**Kick-off: blanking die for 50 mm steel discs**

Our press-shop customers blank discs on hand-fed eccentric presses. They want a complete tool that goes into the press, cuts good discs the same morning and comes back to us only for grinding. We expect to build 10 a year and aim at a works cost of 5,000 euros each.

**Work**
- DC01 strip, 55 x 1 mm, shear strength up to 280 MPa, lightly oiled, fed by hand.
- One disc a stroke, 50 mm ±0.1, burr no more than 0.1 mm.
- At least 60% of the strip must end up as discs. The operator must get the pitch without measuring.

**Press**
- 630 kN, stroke set to 40 mm, up to 60 strokes a minute.
- Ram bore 70 H7, 100 mm deep; its clamp screw acts 32 mm above the ram's face.
- At bottom dead centre the ram's face can be set 240 to 310 mm above the table.
- A 60 mm opening in the middle of the table leads to a bin. Strap clamps are available.
- Room on the table: 300 mm across the feed, 350 mm along it.
- The press has its own guard.

**Handling and upkeep**
- No more than 70 kg, the limit of the die trolley.
- It must travel by crane as one unit. Our tie bars take M10 bolts.
- At least 50,000 discs between regrinds, and ten regrinds of 0.1 mm on each cutting edge before anything needs packing up.
- After a regrind, nobody should be able to put the tool together turned round.
- Catalogue parts to ISO or DIN, so that customers can replace them locally.
- Indoor use, with oil given by hand once a shift.

Processes and suppliers are open.

---

**44 kN through a gap of 0.055 mm**

The disc's edge is 157 mm long, so the cut takes 157 x 1 x 280 = 44 kN. The press has 630 kN. I could grind the punch at an angle to lower the force, but that would bend the disc, and there is no need. Punch and die get flat faces that any surface grinder can restore.

The die sets the disc's size, so its opening is 50.00. For soft steel I want a gap of about 5.5% of the thickness a side, which makes the punch 49.89. Much of the layout protects that 0.055 mm.

The cheapest tool is a punch clamped in the ram and a die strapped to the table. Then 0.1 mm of play in the ram is more than the whole gap, and every set-up is an alignment job. The tool needs its own guides. I allow 100 N of side force from the ram. A 24 mm pillar standing 180 mm out of the base gives about 1.75 kN/mm as a cantilever, so four of them move 0.014 mm, a quarter of the gap. Two of 30 mm on a diagonal would be slightly stiffer, with fewer holes. But four bushes of 24 have 96 mm of bearing width against 60, and with oil only once a shift I prefer the lower pressure. So it has four pillars, 190 mm apart, in plain bronze bushes with 0.012 mm of nominal play, which adds 0.006 to that shift.

Base, top plate and stripper are each 250 x 250 x 25. At 40 mm thick they would add 3 x 7.4 = 22 kg and pass the 70 kg limit. The thin plates are strong enough. The ram's face bears on the top plate round its 70 bore, and the punch's head pushes inside that bore. The shear there is 44,000 / (π x 60 x 25) = 9 MPa, so mild steel will do. Bending gives about 22,000 x 10 / (210 x 25² / 6) = 10 MPa there, and less in base and stripper.

**Getting the strip off, and on to the next pitch**

A fixed stripper plate over the strip would be cheaper. But the operator has to lift the strip over a stop, so the plate would stand at least 5 mm above the die. At every stroke the punch would drag the strip up to it and bend the narrow webs. I use a sprung stripper, which clamps the strip 1 mm before the punch arrives and holds it down while the punch leaves.

Four ISO 10243 springs of 43 N/mm, 139 long, are squeezed 22.5 mm at rest and 25.5 at the bottom: 3.9 to 4.4 kN. Headed rods inside keep them from buckling. Two ISO 7379 shoulder bolts, 20 x 150, carry the stripper. Their length also sets the shut height, 275.5 mm, near the middle of the press's range. A 120 bolt would bring it to 245.5, only 5.5 above the lower limit.

Hardening the whole stripper plate would mean grinding a warped 250 mm square. Instead a small hardened pad hangs under it. A rib on the pad reaches down between the strip rails, with 0.3 mm left above them when the strip is clamped.

The pitch is 52.5 mm, which leaves 2.5 mm webs and turns 1963 / (55 x 52.5) = 68% of the strip into discs. A domed pin catches the edge of the last hole. The strip runs against a fixed rail, and two sprung pushers in the opposite rail take up the 0.3 mm of play. Lips on the rails, 6.5 mm above the die, let the strip over the 4 mm pin but not over the pushers.

Discs leave downwards. They stick in a straight land 4 mm deep until the next ones push them on, then fall through a relief of 1 degree a side, a 54 hole in the base and the table's opening.

**Ten a year, without a jig borer**

Ten tools will not pay for patterns or moulds, so plates are sawn, milled and ground, and round parts are turned, with the close fits ground or honed. Punch and die are D2 at 60 HRC; carbide would not fit the cost aim. The die's screw and dowel holes go in before hardening. The backing plate is laser cut from hardened strip.

The costly part would be boring pillar seats and bush seats in two plates to match within a hundredth. The cost aim decides against it. The bush seats are 0.2 mm large, and the bushes are set in epoxy while the punch stands centred in the die. The pillars themselves are pressed into the base.

Screws, washers, dowels, coil springs, spring rods and shoulder bolts are bought. Low-head M16 screws hold the die: a normal head would leave only 5.5 mm of the base under its washer, and these leave 12.5.

One pillar stands 3 mm off the square, and the dowels of die, punch plate and pad are off centre, so each goes back one way. With matching dowels the two rails could change places, which would move the strip's datum to the other side. So the fixed rail's two dowels sit 5 mm, their own width, further along than the pusher rail's, and neither rail fits in the other's place.

**Order of assembly**

1. Press the pillars into the base from below. Dowel and bolt the die on, then press in the stop pin and rail dowels.
2. Lay pushers and leaf springs in the upturned rail. Screw both rails to the die, and the bridges under their ends.
3. Press the punch and two dowels into their plate, drop in the spring rods, and screw plate and backing plate to the top plate.
4. Turn this over and set the bushes in wet epoxy. Run the lower half in, centre the punch with shims, and let it cure on parallels. Draw it off and screw in the shank.
5. Dowel and screw the pad to the stripper, lower it onto the pillars, add the springs and the upper half, and tighten the shoulder bolts in turn.

**Check against the brief**

- Good discs the same morning: to be tried on a press.
- Disc 50 ±0.1: met, about 50.02 after it springs out of the die. Burr: to be tested.
- Strip use: met, 68%, or 14 x 1963 / (55 x 780) = 64% with the ends of a 780 mm strip. Pitch without measuring: met, by the pin.
- Ram bore: met, shank 69.9 x 90 with its neck at 32. Bottom setting: met, 275.5.
- Stroke of 40: met, with 24.6 mm of pillar still in the bushes at the top, lead-in chamfers included. Set the press much past 60 and they part. Sixty strokes a minute: to be tested.
- Table opening: met, the discs leave through a 54 hole. Table room: met, 250 x 315 over the rails. The strap clamps get 55 mm of base on either side of the die.
- Mass: met, 61 kg.
- Crane: met. The neck takes a sling, and both halves have two M10 threads for the ties.
- 50,000 discs between regrinds: to be tested.
- Ten regrinds: met. They lower the ram by 2 mm, and the pillars start 5.4 under its face. After 3 mm in all, they are still 2.4 under it. Each regrind also means drawing the stop pin, the rail dowels and the pad's dowels, and taking as much off the pad's back as off the punch.
- Refitting: met. The upper half, stripper, die, punch plate, pad and both rails each go back one way.
- ISO or DIN parts: met for everything bought.
- Oil once a shift: the pillars have oil grooves; bush wear is to be tested.
- Cost: not costed; parts and hours have to be priced against the 5,000 euros before release. Epoxy-set bushes, a mild steel top plate, a small hardened pad and catalogue parts serve it.

Two weak spots remain. The stripping force is 10% of the cut at the bottom and 9.2% as the punch leaves the strip, which is at the low end; a tight or dry strip may hang on the punch, so I want this tried first. If it does, the stripper needs more die springs. And a worn bush cannot simply be swapped, since the punch must be centred again in fresh epoxy. The tool should come back only for grinding, so this stays open: unless the bushes outlast 11 x 50,000 discs, their seats must be bored to match the pillars.

design.py (build123d, millimetres) builds the pieces and their assembly, and ends with product, the parts list, where each made piece names the folder of its shop programs. Its other words: bodies: what moves as one, the first standing still; joins: how the copies of a body hold; joints: a tree, each at 0 in the pose drawn; after: joints that move first; holds_by: the pair that keeps a setting, or hand, or load; lifts_off: kept on by its weight, or free to be pulled out; stops: copies that meet at the end of a range; springs: their two ends; order: each copy with the way it comes from, and how far; show: about six seconds of the product at work; stands: false if it is held, hung or bolted down; mounted: what a wall, door or bench holds; comes_out: pulls right out; prop: only held or worked on; hosted: borne by the machine named in part_of; bends: pressed aside as the other moves; part_of: the larger machine; yearly: how many are made in a year; spec: the ratings, loads, sizes and flows of such a product; turn: leaves its place by turning.

FILE: design.py
"""Four-pillar blanking die for 50 mm discs from 55 x 1 steel strip, standing open at the top of the stroke."""
from math import cos, radians, sin

from build123d import *


# The work. The strip runs toward -y.
DISC_D, STRIP_W, STRIP_L = 50, 55, 780
STRIP_T, SPRINGBACK = 1, 0.02  # a cut disc springs so much wider than the die, and sticks in its land
PITCH, STRIP_HOLES = 52.5, 8
STRIP_END = -(STRIP_HOLES - 0.5) * PITCH
CUT_GAP = 0.055 * STRIP_T  # between punch and die, a side
STROKE, LEAD, ENTRY = 40, 1, 1  # of the ram; stripper ahead of the punch; punch into the die

# Fits, on the diameter
GUIDE_PLAY = 0.012  # pillar in bush, H6/h5
STRIPPER_PLAY, SHANK_PLAY, GROUND_PLAY = 0.08, 0.1, 0.02  # the last is that of the bought stripper bolts and spring rods
PIN_TIGHT, PILLAR_TIGHT, PUNCH_TIGHT = 0.01, 0.03, 0.02  # pins and punch are m6 in H7
BOND_GAP = 0.2  # for the epoxy round a bush

# Dowels, ISO 8734, m6 in H7 holes. Those of die, punch plate and pad stand to one side, so that these go back one way only
DOWEL_D, DOWEL_L, DOWEL_IN, DOWEL_HOLE_DEEP, DOWEL_X, PAD_DOWEL_Y = 10, 30, 12, 14, 15, 6
RAIL_DOWEL_D, RAIL_DOWEL_L, RAIL_DOWEL_IN, RAIL_DOWEL_DEEP, RAIL_DOWEL_X, RAIL_DOWEL_Y = 5, 20, 5, 6, 51, 18
DOWEL_SEAT, RAIL_DOWEL_SEAT = DOWEL_L - DOWEL_IN + 1, RAIL_DOWEL_L - RAIL_DOWEL_IN + 1  # the seat's floor keeps a dowel from dropping
DRIFT_D, RAIL_DRIFT_D = 6, 3  # holes through that floor, to drive it out
RAIL_DOWEL_OFFSET = 5  # of the fixed rail's pair, along the rail, so that neither rail fits in the other's place
# DIN 7984 low-head cap screws of die and punch plate; under the die, on ISO 7089 washers
SCREW_M, SCREW_PITCH, SCREW_L, SCREW_HEAD_D, SCREW_HEAD_H, SCREW_KEY, SCREW_SOCKET, SCREW_HOLE_D = 16, 2, 35, 24, 9, 12, 5.5, 17.5
WASHER_D, WASHER_BORE, WASHER_T = 30, 17, 3
HEAD_ROOM, HEAD_SUNK, HEAD_CHAMFER = 1, 0.5, 1  # a counterbore is so much wider and deeper than its head

# Die set. A pillar steps down from 25, where the stripper runs, to 24 for the bush
PLATE, PLATE_T, PILLAR_AT = 250, 25, 95
PILLAR_OFFSET = 3  # of one pillar, so that the upper half goes on one way only
POST_D, POST_TOP_D, PILLAR_L, PILLAR_STEP = 25, 24, 270, 146
COLLAR_D, COLLAR_H, PILLAR_CHAMFER = 32, 8, 2
COLLAR_CHAMFER, COLLAR_SUNK = 0.5, 0.1  # the collar is pressed in like the seat, and the press table backs it
GROOVES, GROOVE_PITCH, GROOVE_W, GROOVE_DEEP = 3, 8, 2, 0.8
BUSH_D, BUSH_SEAT_L, BUSH_COLLAR_D, BUSH_COLLAR_H, BUSH_CHAMFER = 32, PLATE_T - HEAD_SUNK, 36, 5, 1
BUSH_NOSE_L = 40  # below the collar: it keeps a diameter of pillar in the bush at the top of the stroke
VENT_W, VENT_DEEP = 3, 0.8  # groove along the bush's bore for the air over the pillar, which the ram shuts in
RELIEF_R = 1  # round groove for the grinding wheel's run-out at collars and heads
STEP_L, STEM_CHAMFER = 2, 1  # lead-ins
DROP_D = 54  # the discs fall through the base and the press table
TIE_M, TIE_PITCH, TIE_DEEP, TIE_AT = 10, 1.5, 22, 70  # for eye bolts, and the ties that join the halves when the tool is slung by the shank's neck

# Shank for a ram bore of 70 H7 (a diameter of the JB/T 7646 series), deeper than the shank is long. It centres and lifts;
# the ram's face bears on the top plate, and pillars, bushes and bolt heads stay under that face all through the stroke.
SHANK_D, SHANK_H, SHANK_END_D, SHANK_CHAMFER, SHANK_HEAD_H = 70 - SHANK_PLAY, 90, 46, 7, 38
NECK_D, NECK_Z, FOOT_D, FOOT_H = 55, 32, 63, 16
SHANK_M, SHANK_PITCH, SHANK_THREAD_L = 40, 2, 24  # ISO 261 fine thread
SHANK_CORE_D, SHANK_RELIEF = SHANK_M - 1.5 * SHANK_PITCH, 2 * SHANK_PITCH
SPANNER_D, SPANNER_DEEP = 8, 8  # hole for a pin spanner

# Die
DIE, DIE_T, DIE_BOLT_AT = 140, 25, 55
LAND, DIE_RELIEF = 4, 1  # straight land, then degrees a side
DIE_BOLT_Z = SCREW_HEAD_H + HEAD_SUNK  # the tips stay further under the die's face than the land that is ground away in its life
STOP_D, STOP_RIM, STOP_H, STEM_D, STEM_L = 16, 2, 4, 8, 13
DOME_R = ((STOP_D / 2) ** 2 + (STOP_H - STOP_RIM) ** 2) / (2 * (STOP_H - STOP_RIM))
STOP_Y = -(PITCH - DISC_D / 2 + STOP_D / 2)  # the head meets the web behind the last hole

# Strip guide
RAIL_L, RAIL_W, RAIL_T, RAIL_GAP = 315, 30, 8, STRIP_W + 0.3
RAIL_X, FLARE_W, FLARE_L = RAIL_GAP / 2, 8, 16
LANE_EASE = 0.6  # beyond the die each rail falls back so far, for the strip's camber
LIP_W, LIP_Z, LIP_RAMP = 2, 6.5, 12  # lips there let the strip rise over the stop pin, but not over the pushers
STRIP_X = STRIP_W / 2 - RAIL_X  # the strip bears on the fixed rail
RAIL_SCREW_X, RAIL_SCREW_Y, BRIDGE_SCREW_X, BRIDGE_Y = 41, 30, 45, 142
BRIDGE_L, BRIDGE_W, BRIDGE_T = RAIL_GAP + 2 * RAIL_W, 25, 8
RAIL_M, RAIL_PITCH, RAIL_SCREW_L, RAIL_HOLE_D, RAIL_BORE_D, RAIL_BORE_DEEP = 5, 0.8, 10, 5.5, 10, 5.2  # ISO 4762 M5
RAIL_HEAD_D, RAIL_KEY = 8.5, 4
RAIL_TAP_DEEP = 14  # the tapped holes in the die that take these screws
PUSHER_Y, THROAT_W, THROAT_L, CHAMBER_W, CHAMBER_L, NOTCH_R = 54, 14, 9, 25, 13, 2.5
RECESS_W, RECESS_H = 35, 5  # its ledges hold pusher and leaf down
SLIDE_GAP, PUSHER_TRAVEL, PUSHER_YIELD = 0.2, 0.6, 0.8  # out from the strip's edge, and back from it
EAR_W, EAR_L, CROWN_W, BEVEL_W, BEVEL_L = 30, 7, 20, 4, 1.5
PUSHER_X = STRIP_X + STRIP_W / 2
NOSE_L = RAIL_X + THROAT_L + PUSHER_TRAVEL - PUSHER_X
LEAF_T, LEAF_W, LEAF_R, LEAF_ANGLE, LEAF_FREE = 0.3, 4.7, 6, 42, 7  # bent LEAF_FREE degrees further than it sits
LEAF_RISE = CHAMBER_L - PUSHER_TRAVEL - EAR_L
TAIL_W, TAIL_L = 8, LEAF_RISE - PUSHER_YIELD  # stops the pusher before the leaf is overbent
LEAF_LEG = (LEAF_RISE - LEAF_R - LEAF_T + LEAF_R * cos(radians(LEAF_ANGLE / 2))) / sin(radians(LEAF_ANGLE / 2))

# Upper half
HOLDER_W, HOLDER_T, BACKING_T, BACKING_DOWEL_D = 140, 30, 3, 11
HOLDER_SCREW_X, HOLDER_SCREW_Y, BOLT_X, SPRING_AT = 40, 93, 85, 53
BOLT_D, BOLT_L, BOLT_M, BOLT_PITCH, BOLT_THREAD_L, BOLT_NECK_D, BOLT_NECK_L = 20, 150, 16, 2, 22, 13.2, 4.8  # ISO 7379 shoulder screw
BOLT_HEAD_D, BOLT_HEAD_H, BOLT_KEY, BOLT_SOCKET = 30, 14, 10, 8.8
SQUEEZE = LEAD + STRIP_T + ENTRY  # the stripper and its bolts rise so far at each cut
BOLT_HOLE_D, BOLT_SEAT_DEEP = 21, BOLT_HEAD_H + SQUEEZE + HEAD_SUNK
PAD_BACK_W, PAD_L, PAD_T = 110, 88, 35  # hardened pad under the stripper; its back is ground down with the punch
PAD_W, PAD_R, PAD_SLOT_W, PAD_SLOT_DEEP = 54.6, 0.5, 17, 4  # its rib, which reaches between the rails
PAD_H = RAIL_T - STRIP_T + 0.3  # the rib clamps the strip with the back clear of the rails; without a strip the rails keep it off the die
PAD_BORE_D, STRIPPER_BORE_D = DISC_D + 0.4, 51  # the pad is under a third of the strip's thickness from the punch
PAD_M, PAD_PITCH, PAD_SCREW_L, PAD_HEAD_D, PAD_KEY = 8, 1.25, 30, 13, 6  # ISO 4762 M8
PAD_SCREW_X, PAD_SCREW_Y, PAD_HOLE_D, PAD_SEAT_D, PAD_TAP_DEEP = 41, 28, 9, 15, 18
PAD_SEAT_Z = PAD_H + PAD_M + HEAD_SUNK
SPRING_D, SPRING_BORE, SPRING_FREE, SPRING_RATE = 19.2, 10.5, 139, 43  # ISO 10243, hole 20, rod 10
COILS, COIL_GAP = 26, 1.2
POCKET_D, POCKET_DEEP = 20, 3.5
ROD_D, ROD_L, ROD_HEAD_D, ROD_HEAD_H = 10, 125, 16, 5  # ISO 6751 headed pin, keeps the spring from buckling
ROD_SEAT_DEEP = ROD_HEAD_H + 0.2
DAYLIGHT = BOLT_L + BOLT_SEAT_DEEP - PLATE_T - BACKING_T - HOLDER_T  # stripper to punch plate
SPRING_L = DAYLIGHT + 2 * POCKET_DEEP
PUNCH_D, PUNCH_L = DISC_D - 2 * CUT_GAP, HOLDER_T + DAYLIGHT + PLATE_T + PAD_T - LEAD
PUNCH_HEAD_D, PUNCH_HEAD_H, PUNCH_BODY_D, PUNCH_BODY_L, PUNCH_TAPER_L = 60, 6, 55, 48, 6
PUNCH_EASE = 0.1  # below its plate the body is so much thinner, and passes the seat freely

# Heights with the tool open
DIE_Z = PLATE_T + DIE_T
STRIPPER_Z = DIE_Z - ENTRY + STROKE - LEAD + PAD_T
HOLDER_Z = STRIPPER_Z + PLATE_T + DAYLIGHT
TOP_Z = HOLDER_Z + HOLDER_T + BACKING_T
DISC_Z = DIE_Z - ENTRY - STRIP_T  # where the punch leaves the disc, in the die's land


def four(x, y):
    return [(-x, -y), (x, -y), (x, y), (-x, y)]


PILLARS = [*four(PILLAR_AT, PILLAR_AT)[:3], (PILLAR_OFFSET - PILLAR_AT, PILLAR_AT)]
DIE_BOLTS = four(DIE_BOLT_AT, DIE_BOLT_AT)
RAIL_SCREWS = four(RAIL_SCREW_X, RAIL_SCREW_Y)
BRIDGE_SCREWS = four(BRIDGE_SCREW_X, BRIDGE_Y)
HOLDER_SCREWS = four(HOLDER_SCREW_X, HOLDER_SCREW_Y)
PAD_SCREWS = four(PAD_SCREW_X, PAD_SCREW_Y)
DIE_DOWELS = [(DOWEL_X, -DIE_BOLT_AT), (DOWEL_X, DIE_BOLT_AT)]
HOLDER_DOWELS = [(DOWEL_X, -HOLDER_SCREW_Y), (DOWEL_X, HOLDER_SCREW_Y)]
PAD_DOWELS = [(-PAD_SCREW_X, PAD_DOWEL_Y), (PAD_SCREW_X, PAD_DOWEL_Y)]
DOWELS = [(PLATE_T, DIE_DOWELS), (TOP_Z, HOLDER_DOWELS), (STRIPPER_Z, PAD_DOWELS)]  # each pair with the face that it is blind in
RAIL_DOWELS = [(x, y + RAIL_DOWEL_OFFSET if x < 0 else y) for x, y in four(RAIL_DOWEL_X, RAIL_DOWEL_Y)]
TIES = [Plane((-PLATE / 2, -TIE_AT, PLATE_T / 2), z_dir=(-1, 0, 0)), Plane((TIE_AT, PLATE / 2, PLATE_T / 2), z_dir=(0, 1, 0))]
SPRINGS = four(SPRING_AT, SPRING_AT)
BOLTS = [(-BOLT_X, 0), (BOLT_X, 0)]
PUSHERS = [-PUSHER_Y, PUSHER_Y]
UP = (Align.CENTER, Align.CENTER, Align.MIN)
DOWN = (Align.CENTER, Align.CENTER, Align.MAX)


def from_top(z, points):
    return [Pos(x, y, z) for x, y in points]


def from_below(points):
    return [Pos(x, y) * Rot(180, 0, 0) for x, y in points]


def make_base():
    with BuildPart() as base:
        Box(PLATE, PLATE, PLATE_T, align=UP)
        Hole(DROP_D / 2)
        with Locations(from_below(PILLARS)):
            CounterBoreHole(POST_D / 2, COLLAR_D / 2, COLLAR_H + COLLAR_SUNK)
        with Locations(from_below(DIE_BOLTS)):
            CounterBoreHole(SCREW_HOLE_D / 2, (WASHER_D + HEAD_ROOM) / 2, DIE_BOLT_Z + WASHER_T)
        with Locations(from_top(PLATE_T, DIE_DOWELS)):
            CounterBoreHole(DRIFT_D / 2, DOWEL_D / 2, DOWEL_SEAT)
        with Locations(TIES):
            Hole(TIE_M / 2, TIE_DEEP)
    return base.part


def make_pillar():
    collar, seat = (COLLAR_D + PILLAR_TIGHT) / 2, (POST_D + PILLAR_TIGHT) / 2
    low, high = (POST_D - STRIPPER_PLAY) / 2, (POST_TOP_D - GUIDE_PLAY) / 2
    with BuildPart() as pillar:
        with BuildSketch(Plane.XZ):
            Polygon((0, 0), (collar, 0), (collar, COLLAR_H - COLLAR_CHAMFER), (collar - COLLAR_CHAMFER, COLLAR_H), (seat, COLLAR_H),
                    (seat, PLATE_T), (low, PLATE_T + STEP_L), (low, PILLAR_STEP), (high, PILLAR_STEP + STEP_L),
                    (high, PILLAR_L - PILLAR_CHAMFER), (high - PILLAR_CHAMFER, PILLAR_L), (0, PILLAR_L), align=None)
            with Locations((seat, COLLAR_H + RELIEF_R)):
                Circle(RELIEF_R, mode=Mode.SUBTRACT)
            with Locations([(POST_TOP_D / 2, PILLAR_L - GROOVE_PITCH * (k + 1)) for k in range(GROOVES)]):  # oil grooves
                Rectangle(2 * GROOVE_DEEP, GROOVE_W, mode=Mode.SUBTRACT)
        revolve(axis=Axis.Z)
    return pillar.part


def make_die():
    with BuildPart() as die:
        Box(DIE, DIE, DIE_T, align=UP)
        Hole(DISC_D / 2)
        with BuildSketch(Plane.XY.offset(DIE_T - LAND)):
            Circle(DISC_D / 2)
        extrude(amount=-(DIE_T - LAND), taper=-DIE_RELIEF, mode=Mode.SUBTRACT)
        with Locations(DIE_BOLTS):
            Hole(SCREW_M / 2)
        with Locations(from_below(DIE_DOWELS)):
            Hole(DOWEL_D / 2, DOWEL_HOLE_DEEP)
        with Locations(from_top(DIE_T, RAIL_DOWELS)):
            CounterBoreHole(RAIL_DRIFT_D / 2, RAIL_DOWEL_D / 2, RAIL_DOWEL_SEAT)
        with Locations(from_top(DIE_T, RAIL_SCREWS)):
            Hole(RAIL_M / 2, RAIL_TAP_DEEP)
        with Locations((0, STOP_Y)):
            Hole(STEM_D / 2)
    return die.part


def make_stop_pin():
    stem = (STEM_D + PIN_TIGHT) / 2
    with BuildPart() as pin:
        with BuildSketch(Plane.XZ):
            with BuildLine():
                Polyline((0, STOP_H), (0, -STEM_L), (stem - STEM_CHAMFER, -STEM_L), (stem, STEM_CHAMFER - STEM_L), (stem, 0), (STOP_D / 2, 0), (STOP_D / 2, STOP_RIM))
                RadiusArc((0, STOP_H), (STOP_D / 2, STOP_RIM), DOME_R)
            make_face()
            with Locations((stem, -RELIEF_R)):
                Circle(RELIEF_R, mode=Mode.SUBTRACT)
        revolve(axis=Axis.Z)
    return pin.part


def rail_outline(side, lips=False):
    """A rail on the +x (1) or -x (-1) side of the strip, flared at both ends: at the height of the strip, or of the lips."""
    flare = RAIL_L / 2 - FLARE_L
    edge = [(RAIL_X - LIP_W, DIE / 2 + LIP_RAMP), (RAIL_X - LIP_W, flare)] if lips else [(RAIL_X + LANE_EASE, flare)]
    half = [(RAIL_X, DIE / 2), *edge, (RAIL_X + FLARE_W, RAIL_L / 2), (RAIL_X + RAIL_W, RAIL_L / 2)]
    return [(side * x, side * y) for x, y in [(x, -y) for x, y in half] + half[::-1]]


def on_side(side, points):
    return [(x, y) for x, y in points if x * side > 0]


def make_fixed_rail(side=-1):
    with BuildPart() as rail:
        with BuildSketch():
            Polygon(*rail_outline(side), align=None)
        extrude(amount=LIP_Z)
        with BuildSketch(Plane.XY.offset(LIP_Z)):
            Polygon(*rail_outline(side, lips=True), align=None)
        extrude(amount=RAIL_T - LIP_Z)
        with Locations(from_top(RAIL_T, on_side(side, RAIL_SCREWS + BRIDGE_SCREWS))):
            CounterBoreHole(RAIL_HOLE_D / 2, RAIL_BORE_D / 2, RAIL_BORE_DEEP)
        with Locations(from_below(on_side(side, RAIL_DOWELS))):
            Hole(RAIL_DOWEL_D / 2, RAIL_DOWEL_DEEP)
    return rail.part


def notch_sketch(width):
    """A T-shaped notch about y = 0, begun out in the strip's lane."""
    half = [(RAIL_X - THROAT_L, THROAT_W / 2), (RAIL_X + THROAT_L, THROAT_W / 2), (RAIL_X + THROAT_L, width / 2), (RAIL_X + THROAT_L + CHAMBER_L, width / 2)]
    with BuildSketch() as notch:
        Polygon(*[(x, -y) for x, y in half], *half[::-1], align=None)
        fillet(notch.vertices(), NOTCH_R)
    return notch.sketch


def make_pusher_rail():
    plain = make_fixed_rail(side=1)
    with BuildPart() as rail:
        add(plain)
        for width, height in (CHAMBER_W, RAIL_T), (RECESS_W, RECESS_H):
            notch = notch_sketch(width)
            with BuildSketch(), Locations([(0, y) for y in PUSHERS]):
                add(notch)
            extrude(amount=height, mode=Mode.SUBTRACT)
    return rail.part


def make_bridge():
    with BuildPart() as bridge:
        Box(BRIDGE_L, BRIDGE_W, BRIDGE_T, align=UP)
        with GridLocations(2 * BRIDGE_SCREW_X, 0, 2, 1):
            Hole(RAIL_M / 2)
    return bridge.part


def pusher_sketch():
    nose = (THROAT_W - SLIDE_GAP) / 2
    half = [(0, nose - BEVEL_W), (BEVEL_L, nose), (NOSE_L, nose), (NOSE_L, EAR_W / 2), (NOSE_L + EAR_L, EAR_W / 2),
            (NOSE_L + EAR_L, TAIL_W / 2), (NOSE_L + EAR_L + TAIL_L, TAIL_W / 2)]
    with BuildSketch() as outline:
        Polygon(*[(x, -y) for x, y in half], *half[::-1], align=None)
        fillet([corner for row in outline.vertices().group_by(Axis.X)[2:4] for corner in row.sort_by(Axis.Y)[1:3]], NOTCH_R)
    return outline.sketch


def make_pusher():
    outline = pusher_sketch()
    with BuildPart() as pusher:
        extrude(outline, amount=RAIL_T - SLIDE_GAP)
        with Locations((NOSE_L, 0, RECESS_H - SLIDE_GAP)), GridLocations(0, CROWN_W + EAR_W, 1, 2):
            Box(2 * EAR_L, EAR_W, RAIL_T, align=UP, mode=Mode.SUBTRACT)
        with Locations((NOSE_L + EAR_L + TAIL_L / 2, 0, 0)):  # the tail reaches over the leaf
            Box(TAIL_L, EAR_W, RECESS_H, align=UP, mode=Mode.SUBTRACT)
    return pusher.part


def make_leaf_spring():
    """A shallow vee on edge: its back, at x = 0, bears on the pusher, its tips on the rail."""
    half = radians(LEAF_ANGLE / 2)
    r = LEAF_R + LEAF_T / 2
    x, y = LEAF_R + LEAF_T - r * cos(half), r * sin(half)
    with BuildPart() as leaf:
        with BuildSketch():
            with BuildLine():
                ThreePointArc((x, -y), (LEAF_T / 2, 0), (x, y))
                for side in -1, 1:
                    PolarLine((x, side * y), LEAF_LEG, side * (90 - LEAF_ANGLE / 2))
            trace(line_width=LEAF_T)
        extrude(amount=LEAF_W)
    return leaf.part


def make_top_plate():
    with BuildPart() as plate:
        Box(PLATE, PLATE, PLATE_T, align=UP)
        Hole(SHANK_M / 2)
        with Locations(PILLARS):
            Hole(BUSH_D / 2)
        with Locations(from_top(PLATE_T, BOLTS)):
            CounterBoreHole(BOLT_HOLE_D / 2, (BOLT_HEAD_D + HEAD_ROOM) / 2, BOLT_SEAT_DEEP)
        with Locations(from_top(PLATE_T, HOLDER_SCREWS)):
            CounterBoreHole(SCREW_HOLE_D / 2, (SCREW_HEAD_D + HEAD_ROOM) / 2, SCREW_HEAD_H + HEAD_SUNK)
        with Locations(from_below(HOLDER_DOWELS)):
            Hole(DOWEL_D / 2, DOWEL_HOLE_DEEP)
        with Locations(TIES):
            Hole(TIE_M / 2, TIE_DEEP)
    return plate.part


def make_bush():
    with BuildPart() as bush:
        Cylinder((BUSH_D - BOND_GAP) / 2, BUSH_SEAT_L, align=UP)
        chamfer(bush.edges().group_by(Axis.Z)[-1], BUSH_CHAMFER)
        Cylinder(BUSH_COLLAR_D / 2, BUSH_COLLAR_H, align=DOWN)
        Cylinder(BUSH_D / 2, BUSH_COLLAR_H + BUSH_NOSE_L, align=DOWN)
        Hole(POST_TOP_D / 2)
        chamfer(bush.edges().group_by(Axis.Z)[0], BUSH_CHAMFER)
        with BuildSketch(), Locations((POST_TOP_D / 2, 0)):
            Rectangle(2 * VENT_DEEP, VENT_W)
        extrude(amount=BUSH_COLLAR_H + BUSH_NOSE_L, both=True, mode=Mode.SUBTRACT)
    return bush.part


def make_shank():
    core = SHANK_CORE_D / 2
    with BuildPart() as shank:
        with BuildSketch(Plane.XZ):
            Polygon((0, -SHANK_THREAD_L), (core, -SHANK_THREAD_L), (SHANK_M / 2, SHANK_M / 2 - core - SHANK_THREAD_L), (SHANK_M / 2, -SHANK_RELIEF),
                    (core, -SHANK_RELIEF), (core, 0), (FOOT_D / 2, 0), (FOOT_D / 2, FOOT_H), (NECK_D / 2, NECK_Z), (SHANK_D / 2, SHANK_H - SHANK_HEAD_H),
                    (SHANK_D / 2, SHANK_H - SHANK_CHAMFER), (SHANK_END_D / 2, SHANK_H), (0, SHANK_H), align=None)
        revolve(axis=Axis.Z)
        with Locations(Pos(0, FOOT_D / 2, FOOT_H / 2) * Rot(-90, 0, 0)):
            Hole(SPANNER_D / 2, SPANNER_DEEP)
    return shank.part


def make_backing_plate():
    with BuildPart() as plate:
        Box(HOLDER_W, PLATE, BACKING_T, align=UP)
        with Locations(HOLDER_SCREWS):
            Hole(SCREW_HOLE_D / 2)
        with Locations(HOLDER_DOWELS):
            Hole(BACKING_DOWEL_D / 2)
    return plate.part


def make_punch_plate():
    with BuildPart() as plate:
        Box(HOLDER_W, PLATE, HOLDER_T, align=UP)
        with Locations((0, 0, HOLDER_T)):
            CounterBoreHole(PUNCH_BODY_D / 2, (PUNCH_HEAD_D + HEAD_ROOM) / 2, PUNCH_HEAD_H)
        with Locations(HOLDER_SCREWS):
            Hole(SCREW_M / 2)
        with Locations(from_top(HOLDER_T, HOLDER_DOWELS)):
            CounterBoreHole(DRIFT_D / 2, DOWEL_D / 2, DOWEL_SEAT - BACKING_T)
        with Locations(from_top(HOLDER_T, SPRINGS)):
            CounterBoreHole(ROD_D / 2, (ROD_HEAD_D + HEAD_ROOM) / 2, ROD_SEAT_DEEP)
        with Locations(from_below(SPRINGS)):
            Hole(POCKET_D / 2, POCKET_DEEP)
    return plate.part


def make_punch():
    seat, body = (PUNCH_BODY_D + PUNCH_TIGHT) / 2, (PUNCH_BODY_D - PUNCH_EASE) / 2
    with BuildPart() as punch:
        with BuildSketch(Plane.XZ):
            Polygon((0, 0), (0, -PUNCH_L), (PUNCH_D / 2, -PUNCH_L), (PUNCH_D / 2, -PUNCH_BODY_L - PUNCH_TAPER_L), (body, -PUNCH_BODY_L),
                    (body, -HOLDER_T - STEP_L), (seat, -HOLDER_T), (seat, -PUNCH_HEAD_H), (PUNCH_HEAD_D / 2, -PUNCH_HEAD_H), (PUNCH_HEAD_D / 2, 0), align=None)
            with Locations((seat, -PUNCH_HEAD_H - RELIEF_R)):
                Circle(RELIEF_R, mode=Mode.SUBTRACT)
        revolve(axis=Axis.Z)
    return punch.part


def make_stripper():
    with BuildPart() as stripper:
        Box(PLATE, PLATE, PLATE_T, align=UP)
        Hole(STRIPPER_BORE_D / 2)
        with Locations(PILLARS):
            Hole(POST_D / 2)
        with Locations(BOLTS):
            Hole(BOLT_M / 2)
        with Locations(from_top(PLATE_T, SPRINGS)):
            Hole(POCKET_D / 2, POCKET_DEEP)
        with Locations(from_below(PAD_SCREWS)):
            Hole(PAD_M / 2, PAD_TAP_DEEP)
        with Locations(from_below(PAD_DOWELS)):
            Hole(DOWEL_D / 2, DOWEL_HOLE_DEEP)
    return stripper.part


def make_stripper_pad():
    with BuildPart() as pad:
        Box(PAD_W, PAD_L, PAD_H, align=UP)
        with Locations((0, 0, PAD_H)):
            Box(PAD_BACK_W, PAD_L, PAD_T - PAD_H, align=UP)
        fillet(pad.edges().filter_by(Axis.Y).group_by(Axis.Z)[1].sort_by(Axis.X)[1:3], PAD_R)
        Hole(PAD_BORE_D / 2)
        with BuildPart(mode=Mode.SUBTRACT) as slot:  # clears the stop pin
            with BuildSketch():
                SlotCenterPoint((0, -PAD_L / 2), (0, STOP_Y), PAD_SLOT_W)
            extrude(amount=PAD_SLOT_DEEP)
            fillet(slot.edges().group_by(Axis.Z)[-1], PAD_R)
        with Locations(from_below(PAD_SCREWS)):
            CounterBoreHole(PAD_HOLE_D / 2, PAD_SEAT_D / 2, PAD_SEAT_Z)
        with Locations(from_top(PAD_T, PAD_DOWELS)):
            CounterBoreHole(DRIFT_D / 2, DOWEL_D / 2, DOWEL_SEAT)
    return pad.part


def make_stripper_bolt():
    with BuildPart() as bolt:
        Cylinder(BOLT_HEAD_D / 2, BOLT_HEAD_H, align=UP)
        chamfer(bolt.edges().group_by(Axis.Z)[-1], HEAD_CHAMFER)
        Cylinder((BOLT_D - GROUND_PLAY) / 2, BOLT_L, align=DOWN)
        Cylinder(BOLT_NECK_D / 2, BOLT_L + BOLT_NECK_L, align=DOWN)
        with Locations((0, 0, -BOLT_L - BOLT_NECK_L)):
            Cylinder(BOLT_M / 2, BOLT_THREAD_L - BOLT_NECK_L, align=DOWN)
        chamfer(bolt.edges().group_by(Axis.Z)[0], 0.6 * BOLT_PITCH)
        with BuildSketch(Plane.XY.offset(BOLT_HEAD_H)):
            RegularPolygon(BOLT_KEY / 2, 6, major_radius=False)
        extrude(amount=-BOLT_SOCKET, mode=Mode.SUBTRACT)
    return bolt.part


def make_cap_screw(m, length, head_d, head_h, key, socket):
    with BuildPart() as screw:
        Cylinder(head_d / 2, head_h, align=UP)
        Cylinder(m / 2, length, align=DOWN)
        with BuildSketch(Plane.XY.offset(head_h)):
            RegularPolygon(key / 2, 6, major_radius=False)
        extrude(amount=-socket, mode=Mode.SUBTRACT)
    return screw.part


def make_washer():
    with BuildPart() as washer:
        Cylinder(WASHER_D / 2, WASHER_T, align=UP)
        Hole(WASHER_BORE / 2)
    return washer.part


def make_dowel(d, length):
    with BuildPart() as dowel:
        Cylinder((d + PIN_TIGHT) / 2, length, align=UP)
        chamfer(dowel.edges().filter_by(GeomType.CIRCLE), d / 20)
    return dowel.part


def make_die_spring():
    with BuildPart() as spring:
        Cylinder(SPRING_D / 2, SPRING_L, align=UP)
        Hole(SPRING_BORE / 2)
        with BuildSketch(Plane.XZ):
            with Locations([(SPRING_D / 2, SPRING_L * k / COILS) for k in range(1, COILS)]):
                Rectangle(2 * COIL_GAP, COIL_GAP)
        revolve(axis=Axis.Z, mode=Mode.SUBTRACT)
    return spring.part


def make_spring_rod():
    with BuildPart() as rod:
        Cylinder(ROD_HEAD_D / 2, ROD_HEAD_H, align=UP)
        Cylinder((ROD_D - GROUND_PLAY) / 2, ROD_L - ROD_HEAD_H, align=DOWN)
    return rod.part


def make_strip():
    with BuildPart() as strip:
        with Locations((STRIP_X, STRIP_END)):
            Box(STRIP_W, STRIP_L, STRIP_T, align=(Align.CENTER, Align.MIN, Align.MIN))
        with Locations([(0, -k * PITCH) for k in range(STRIP_HOLES)]):
            Hole(DISC_D / 2)
    return strip.part


def make_disc():
    with BuildPart() as disc:
        Cylinder((DISC_D + SPRINGBACK) / 2, STRIP_T, align=UP)
    return disc.part


if __name__ == "__main__":
    pillar, bush, bridge, pusher, leaf = make_pillar(), make_bush(), make_bridge(), make_pusher(), make_leaf_spring()
    spring, rod, bolt, washer = make_die_spring(), make_spring_rod(), make_stripper_bolt(), make_washer()
    screw = make_cap_screw(SCREW_M, SCREW_L, SCREW_HEAD_D, SCREW_HEAD_H, SCREW_KEY, SCREW_SOCKET)
    rail_screw = make_cap_screw(RAIL_M, RAIL_SCREW_L, RAIL_HEAD_D, RAIL_M, RAIL_KEY, RAIL_M / 2)
    pad_screw = make_cap_screw(PAD_M, PAD_SCREW_L, PAD_HEAD_D, PAD_M, PAD_KEY, PAD_M / 2)
    dowel, rail_dowel = make_dowel(DOWEL_D, DOWEL_L), make_dowel(RAIL_DOWEL_D, RAIL_DOWEL_L)
    assembly = Compound(children=[
        Location() * make_base(),  # Base-1
        *[Pos(x, y, COLLAR_SUNK) * pillar for x, y in PILLARS],  # Pillar
        Pos(0, 0, PLATE_T) * make_die(),  # Die-1
        *[Pos(x, y, z + DOWEL_IN - DOWEL_L) * dowel for z, points in DOWELS for x, y in points],  # Dowel
        *[Pos(x, y, DIE_BOLT_Z) * Rot(180, 0, 0) * screw for x, y in DIE_BOLTS],  # Die bolt
        *[Pos(x, y, DIE_BOLT_Z) * washer for x, y in DIE_BOLTS],  # Washer
        *[Pos(x, y, DIE_Z + RAIL_DOWEL_IN - RAIL_DOWEL_L) * rail_dowel for x, y in RAIL_DOWELS],  # Rail dowel
        Pos(0, STOP_Y, DIE_Z) * make_stop_pin(),  # Stop pin-1
        Pos(0, 0, DIE_Z) * make_fixed_rail(),  # Fixed rail-1
        Pos(0, 0, DIE_Z) * make_pusher_rail(),  # Pusher rail-1
        *[Pos(0, y, DIE_Z - BRIDGE_T) * bridge for y in (-BRIDGE_Y, BRIDGE_Y)],  # Bridge
        *[Pos(x, y, DIE_Z + RAIL_T - RAIL_BORE_DEEP) * rail_screw for x, y in RAIL_SCREWS + BRIDGE_SCREWS],  # Rail screw
        *[Pos(PUSHER_X, y, DIE_Z) * pusher for y in PUSHERS],  # Pusher
        *[Pos(PUSHER_X + NOSE_L + EAR_L, y, DIE_Z) * leaf for y in PUSHERS],  # Leaf spring
        Pos(0, 0, TOP_Z) * make_top_plate(),  # Top plate-1
        *[Pos(x, y, TOP_Z) * bush for x, y in PILLARS],  # Bush
        Pos(0, 0, TOP_Z + PLATE_T) * make_shank(),  # Shank-1
        Pos(0, 0, HOLDER_Z + HOLDER_T) * make_backing_plate(),  # Backing plate-1
        Pos(0, 0, HOLDER_Z) * make_punch_plate(),  # Punch plate-1
        Pos(0, 0, HOLDER_Z + HOLDER_T) * make_punch(),  # Punch-1
        *[Pos(x, y, TOP_Z + PLATE_T - SCREW_HEAD_H - HEAD_SUNK) * screw for x, y in HOLDER_SCREWS],  # Punch plate screw
        *[Pos(x, y, HOLDER_Z + HOLDER_T - ROD_SEAT_DEEP) * rod for x, y in SPRINGS],  # Spring rod
        *[Pos(x, y, HOLDER_Z + POCKET_DEEP - SPRING_L) * spring for x, y in SPRINGS],  # Die spring
        Pos(0, 0, STRIPPER_Z) * make_stripper(),  # Stripper-1
        Pos(0, 0, STRIPPER_Z - PAD_T) * make_stripper_pad(),  # Stripper pad-1
        *[Pos(x, y, STRIPPER_Z - PAD_T + PAD_SEAT_Z) * Rot(180, 0, 0) * pad_screw for x, y in PAD_SCREWS],  # Pad screw
        *[Pos(x, y, STRIPPER_Z + PLATE_T + BOLT_L) * bolt for x, y in BOLTS],  # Stripper bolt
        Pos(0, 0, DIE_Z) * make_strip(),  # Strip-1
        Pos(0, 0, DISC_Z) * make_disc(),  # Disc-1
    ])


def copies(name, n=4, first=1):
    return [f"{name}-{k}" for k in range(first, first + n)]


def thread(male, d, pitch, z0, z1, x=0, y=0):
    return {"male": male, "d": d, "pitch": pitch, "from": [x, y, z0], "to": [x, y, z1]}


def made(name, material, finish, **more):
    return {name: {"folder": name.lower().replace(" ", "_"), "material": material, "finish": finish, **more}}


def put(names, way, travel):
    return {"put": names, "from": way, "travel": travel}


ABOVE, BELOW = [0, 0, 1], [0, 0, -1]
STRIP_LIFT = 0.58  # degrees: the hand lifts the strip over the stop pin
CUT_FORCE = 44000  # N, at a shear strength of 280 MPa
LOW_HEAD = {"bought": f"low-head socket cap screw M{SCREW_M} x {SCREW_L}, DIN 7984", "material": "steel 8.8", "grams": 77, "threads": [thread(True, SCREW_M, SCREW_PITCH, 0, -SCREW_L)]}

product = {
    "name": "Four-pillar blanking die",
    "yearly": 10,
    "part_of": "eccentric press",
    "stands": False,
    "mounted": ["Base-1"],  # by the press table's strap clamps; the guard round the tool is the press's too
    "pieces": {
        **made("Base", "steel C45", "#1e747d paint"),
        **made("Pillar", "case-hardening steel 16MnCr5", "#a08070 steel"),
        **made("Die", "tool steel D2", "#278a49 paint", threads=[thread(False, SCREW_M, SCREW_PITCH, 0, DIE_T, x, y) for x, y in DIE_BOLTS]),
        **made("Stop pin", "tool steel O1", "#10980c paint"),
        **made("Fixed rail", "alloy steel 42CrMo4", "#7d9270 paint"),
        **made("Pusher rail", "alloy steel 42CrMo4", "#7d9270 paint"),
        **made("Bridge", "mild steel S235", "#6f2570 paint"),
        **made("Pusher", "steel C45", "#10858f paint"),
        **made("Leaf spring", "spring steel", "#900808 paint", flexible=True),
        **made("Top plate", "mild steel S235", "#85558f paint", threads=[thread(False, SHANK_M, SHANK_PITCH, 0, PLATE_T)]),
        **made("Bush", "bronze CuSn12", "bronze"),
        **made("Shank", "steel C45", "#23756f paint", threads=[thread(True, SHANK_M, SHANK_PITCH, -SHANK_RELIEF, -SHANK_THREAD_L)]),
        **made("Backing plate", "spring steel", "#8f7d50 paint"),
        **made("Punch plate", "steel C45", "#800000 paint"),
        **made("Punch", "tool steel D2", "#8a503f steel"),
        **made("Stripper", "steel C45", "#0f1f55 paint"),
        **made("Stripper pad", "tool steel O1", "#0f1f55 paint"),
        "Die bolt": {**LOW_HEAD, "finish": "#a8a410 zinc"},
        "Washer": {"bought": f"ISO7089 M{SCREW_M}", "finish": "#a8a410 zinc"},
        "Dowel": {"bought": f"hardened dowel pin {DOWEL_D} m6 x {DOWEL_L}, steel, ISO 8734", "material": "hardened steel, 60 HRC", "finish": "ground steel", "grams": 18},
        "Rail dowel": {"bought": f"hardened dowel pin {RAIL_DOWEL_D} m6 x {RAIL_DOWEL_L}, steel, ISO 8734", "material": "hardened steel, 60 HRC", "finish": "ground steel", "grams": 3},
        "Pad screw": {"bought": f"ISO4762 M{PAD_M}x{PAD_SCREW_L}", "finish": "blackened steel"},
        "Rail screw": {"bought": f"ISO4762 M{RAIL_M}x{RAIL_SCREW_L}", "finish": "blackened steel"},
        "Stripper bolt": {"bought": "shoulder screw 20 x 150, M16, ISO 7379, 12.9", "material": "alloy steel 12.9", "finish": "#7a4805 steel", "grams": 470,
                          "threads": [thread(True, BOLT_M, BOLT_PITCH, -BOLT_L - BOLT_NECK_L, -BOLT_L - BOLT_THREAD_L)]},
        "Punch plate screw": {**LOW_HEAD, "finish": "blackened steel"},
        "Die spring": {"bought": f"die spring extra heavy duty, hole 20, rod 10, {SPRING_FREE} long, {SPRING_RATE} N/mm", "material": "spring steel", "finish": "#b8a268 paint", "grams": 120},
        "Spring rod": {"bought": "ejector pin 10 g6 x 125, cylindrical head, ISO 6751", "material": "hardened steel, 60 HRC", "finish": "ground steel", "grams": 82},
        # The work: the strip is the user's, and the disc is not bought but cut from it
        "Strip": {"bought": "steel strip 55 x 1, the work", "material": "steel DC01", "finish": "#0b8a8a steel", "prop": True},
        "Disc": {"bought": "disc 50 x 1, cut from the strip", "material": "steel DC01", "finish": "#0b8a8a steel", "prop": True},
    },
    "bodies": {
        "lower half": ["Base-1"],
        "upper half": ["Top plate-1", "Shank-1", "Backing plate-1", "Punch plate-1", "Punch-1", *copies("Bush"), *copies("Punch plate screw"), *copies("Dowel", 2, 3),
                       *copies("Spring rod"), *copies("Die spring")],
        "stripper": ["Stripper-1", "Stripper pad-1", *copies("Pad screw"), *copies("Dowel", 2, 5), *copies("Stripper bolt", 2)],
        "pusher 1": ["Pusher-1"],
        "pusher 2": ["Pusher-2"],
        "strip": ["Strip-1"],
        "disc": ["Disc-1"],
    },
    "joins": [  # besides these, the shank and every screw are set with threadlocker
        *[[name, "Base-1", "press"] for name in copies("Pillar") + copies("Dowel", 2)],
        *[[name, "Punch plate-1", "press"] for name in copies("Dowel", 2, 3)],
        *[[name, "Stripper pad-1", "press"] for name in copies("Dowel", 2, 5)],
        *[[name, "Die-1", "press"] for name in copies("Rail dowel")],
        *[[name, "Top plate-1", "glue"] for name in copies("Bush")],  # epoxy
        ["Punch-1", "Punch plate-1", "press"],  # its head takes the stripping pull
        ["Stop pin-1", "Die-1", "press"],
    ],
    "joints": [
        # The press's ram holds the upper half by the shank and sets both ends of the stroke. Nothing lifts the stripper beforehand:
        # the strip stops it, against its springs, for the last SQUEEZE of the stroke
        {"name": "ram", "type": "slide", "on": "lower half", "moves": "upper half", "at": [0, 0, TOP_Z], "axis": ABOVE, "range": [-STROKE, 0], "after": {"stripper": SQUEEZE},
         "hosted": True, "comes_out": True, "holds_by": "load"},
        {"name": "stripper", "type": "slide", "on": "upper half", "moves": "stripper", "at": [0, 0, STRIPPER_Z], "axis": ABOVE, "range": [0, SQUEEZE]},
        {"name": "feed", "type": "turn-slide", "on": "lower half", "moves": "strip", "at": [0, STRIP_END + STRIP_L, DIE_Z], "axis": [0, -1, 0], "about": [-1, 0, 0],
         "range": {"slide": [0, PITCH], "turn": [0, STRIP_LIFT]}, "after": {"feed.turn": STRIP_LIFT}, "lifts_off": True},
        {"name": "exit", "type": "slide", "on": "lower half", "moves": "disc", "at": [0, 0, DISC_Z], "axis": BELOW, "range": [0, DIE_Z], "comes_out": True, "holds_by": ["Disc-1", "Die-1"]},
        # A pusher comes out to -PUSHER_TRAVEL, where its ears meet the rail, only when there is no strip
        *[{"name": f"pusher {k + 1}", "type": "slide", "on": "lower half", "moves": f"pusher {k + 1}", "at": [PUSHER_X, y, DIE_Z], "axis": [1, 0, 0], "range": [-PUSHER_TRAVEL, PUSHER_YIELD]}
          for k, y in enumerate(PUSHERS)],
    ],
    "stops": [
        {"joint": "stripper", "at": 0, "between": ["Stripper bolt-1", "Top plate-1"]},
        *[{"joint": f"pusher {k}", "at": PUSHER_YIELD, "between": [f"Pusher-{k}", "Pusher rail-1"]} for k in (1, 2)],
    ],
    "bends": [[f"Leaf spring-{k}", f"Pusher-{k}"] for k in (1, 2)],
    "springs": [{"copy": f"Die spring-{k + 1}", "from": ["upper half", [x, y, HOLDER_Z + POCKET_DEEP]], "to": ["stripper", [x, y, HOLDER_Z + POCKET_DEEP - SPRING_L]]}
                for k, (x, y) in enumerate(SPRINGS)],
    "order": [
        {"put": ["Base-1"]},
        put(copies("Pillar"), BELOW, PILLAR_L),
        put(copies("Dowel", 2), ABOVE, DOWEL_L),
        put(["Die-1"], ABOVE, PILLAR_L),
        put(copies("Washer"), BELOW, 20),
        put(copies("Die bolt"), BELOW, 60),
        put(["Stop pin-1", *copies("Rail dowel")], ABOVE, 20),
        {"group": "guide", "steps": [{"put": ["Pusher rail-1"]}, put(copies("Pusher", 2), BELOW, 15), put(copies("Leaf spring", 2), BELOW, 15)]},
        put(["@guide"], ABOVE, PILLAR_L),
        put(["Fixed rail-1"], ABOVE, PILLAR_L),
        put(copies("Rail screw"), ABOVE, 20),
        put(copies("Bridge", 2), BELOW, 15),
        put(copies("Rail screw", first=5), ABOVE, 20),
        {"group": "upper half", "steps": [
            {"put": ["Punch plate-1"]},
            put(["Punch-1"], ABOVE, PUNCH_L + 10),
            put(copies("Spring rod"), ABOVE, ROD_L + 10),
            put(copies("Dowel", 2, 3), ABOVE, DOWEL_L),
            put(["Backing plate-1"], ABOVE, 20),
            put(["Top plate-1"], ABOVE, 20),
            put(copies("Punch plate screw"), ABOVE, 60),
            # The cutting gap is set now, with no stripper or springs in the way: the lower half is run into the wet bushes, upside down,
            # until shims centre the punch in the die. It rests on parallels while the epoxy cures, and is then drawn off again
            put(copies("Bush"), BELOW, 30),
            put(["Shank-1"], ABOVE, 30),
        ]},
        {"group": "stripper", "steps": [
            {"put": ["Stripper pad-1"]}, put(copies("Dowel", 2, 5), ABOVE, DOWEL_L), put(["Stripper-1"], ABOVE, 20), put(copies("Pad screw"), BELOW, 50)]},
        put(["@stripper"], ABOVE, PILLAR_L),
        put(copies("Die spring"), ABOVE, 10),
        put(["@upper half"], ABOVE, PILLAR_L),
        put(copies("Stripper bolt", 2), ABOVE, 200),  # the upper half's weight and a hand's push bring their threads within reach
        # In use the strip comes in whole, and the first strokes cut its holes and the disc
        {"put": ["Strip-1"], "path": [[0, 0, STOP_H + STRIP_T / 2], [0, STRIP_L, 0]]},
        put(["Disc-1"], BELOW, DIE_Z),
    ],
    "show": [
        {"move": {"ram": SQUEEZE - STROKE}, "seconds": 1.2},
        {"move": {"ram": -STROKE, "stripper": SQUEEZE}, "seconds": 0.4},
        {"move": {"ram": SQUEEZE - STROKE, "stripper": 0}, "seconds": 0.4},
        {"move": {"ram": 0, "exit": DISC_Z}, "seconds": 1.5},
        {"move": {"feed.turn": STRIP_LIFT}, "seconds": 0.5},
        {"move": {"feed.slide": PITCH}, "seconds": 1.5},
        {"move": {"feed.turn": 0}, "seconds": 0.5},
    ],
    "spec": {
        "size": [PLATE, RAIL_L, TOP_Z + PLATE_T + SHANK_H],
        "grams": 61000,
        "work": [{"drive": "ram", "by": "motor", "out": "ram", "travel": STROKE, "newtons": CUT_FORCE, "rated": 1.5 * CUT_FORCE}],  # the least force that the press must have; the shank asks for a far larger one
        "mates": [["Shank-1", "press shank 70"], ["Base-1", f"M{TIE_M}"], ["Top plate-1", f"M{TIE_M}"]],
        "loads": [{"on": "Die-1", "newtons": CUT_FORCE, "way": BELOW, "at": [0, 0, DIE_Z]},
                  {"on": "Punch-1", "newtons": CUT_FORCE, "way": ABOVE, "at": [0, 0, HOLDER_Z + HOLDER_T - PUNCH_L]}],
    },
}
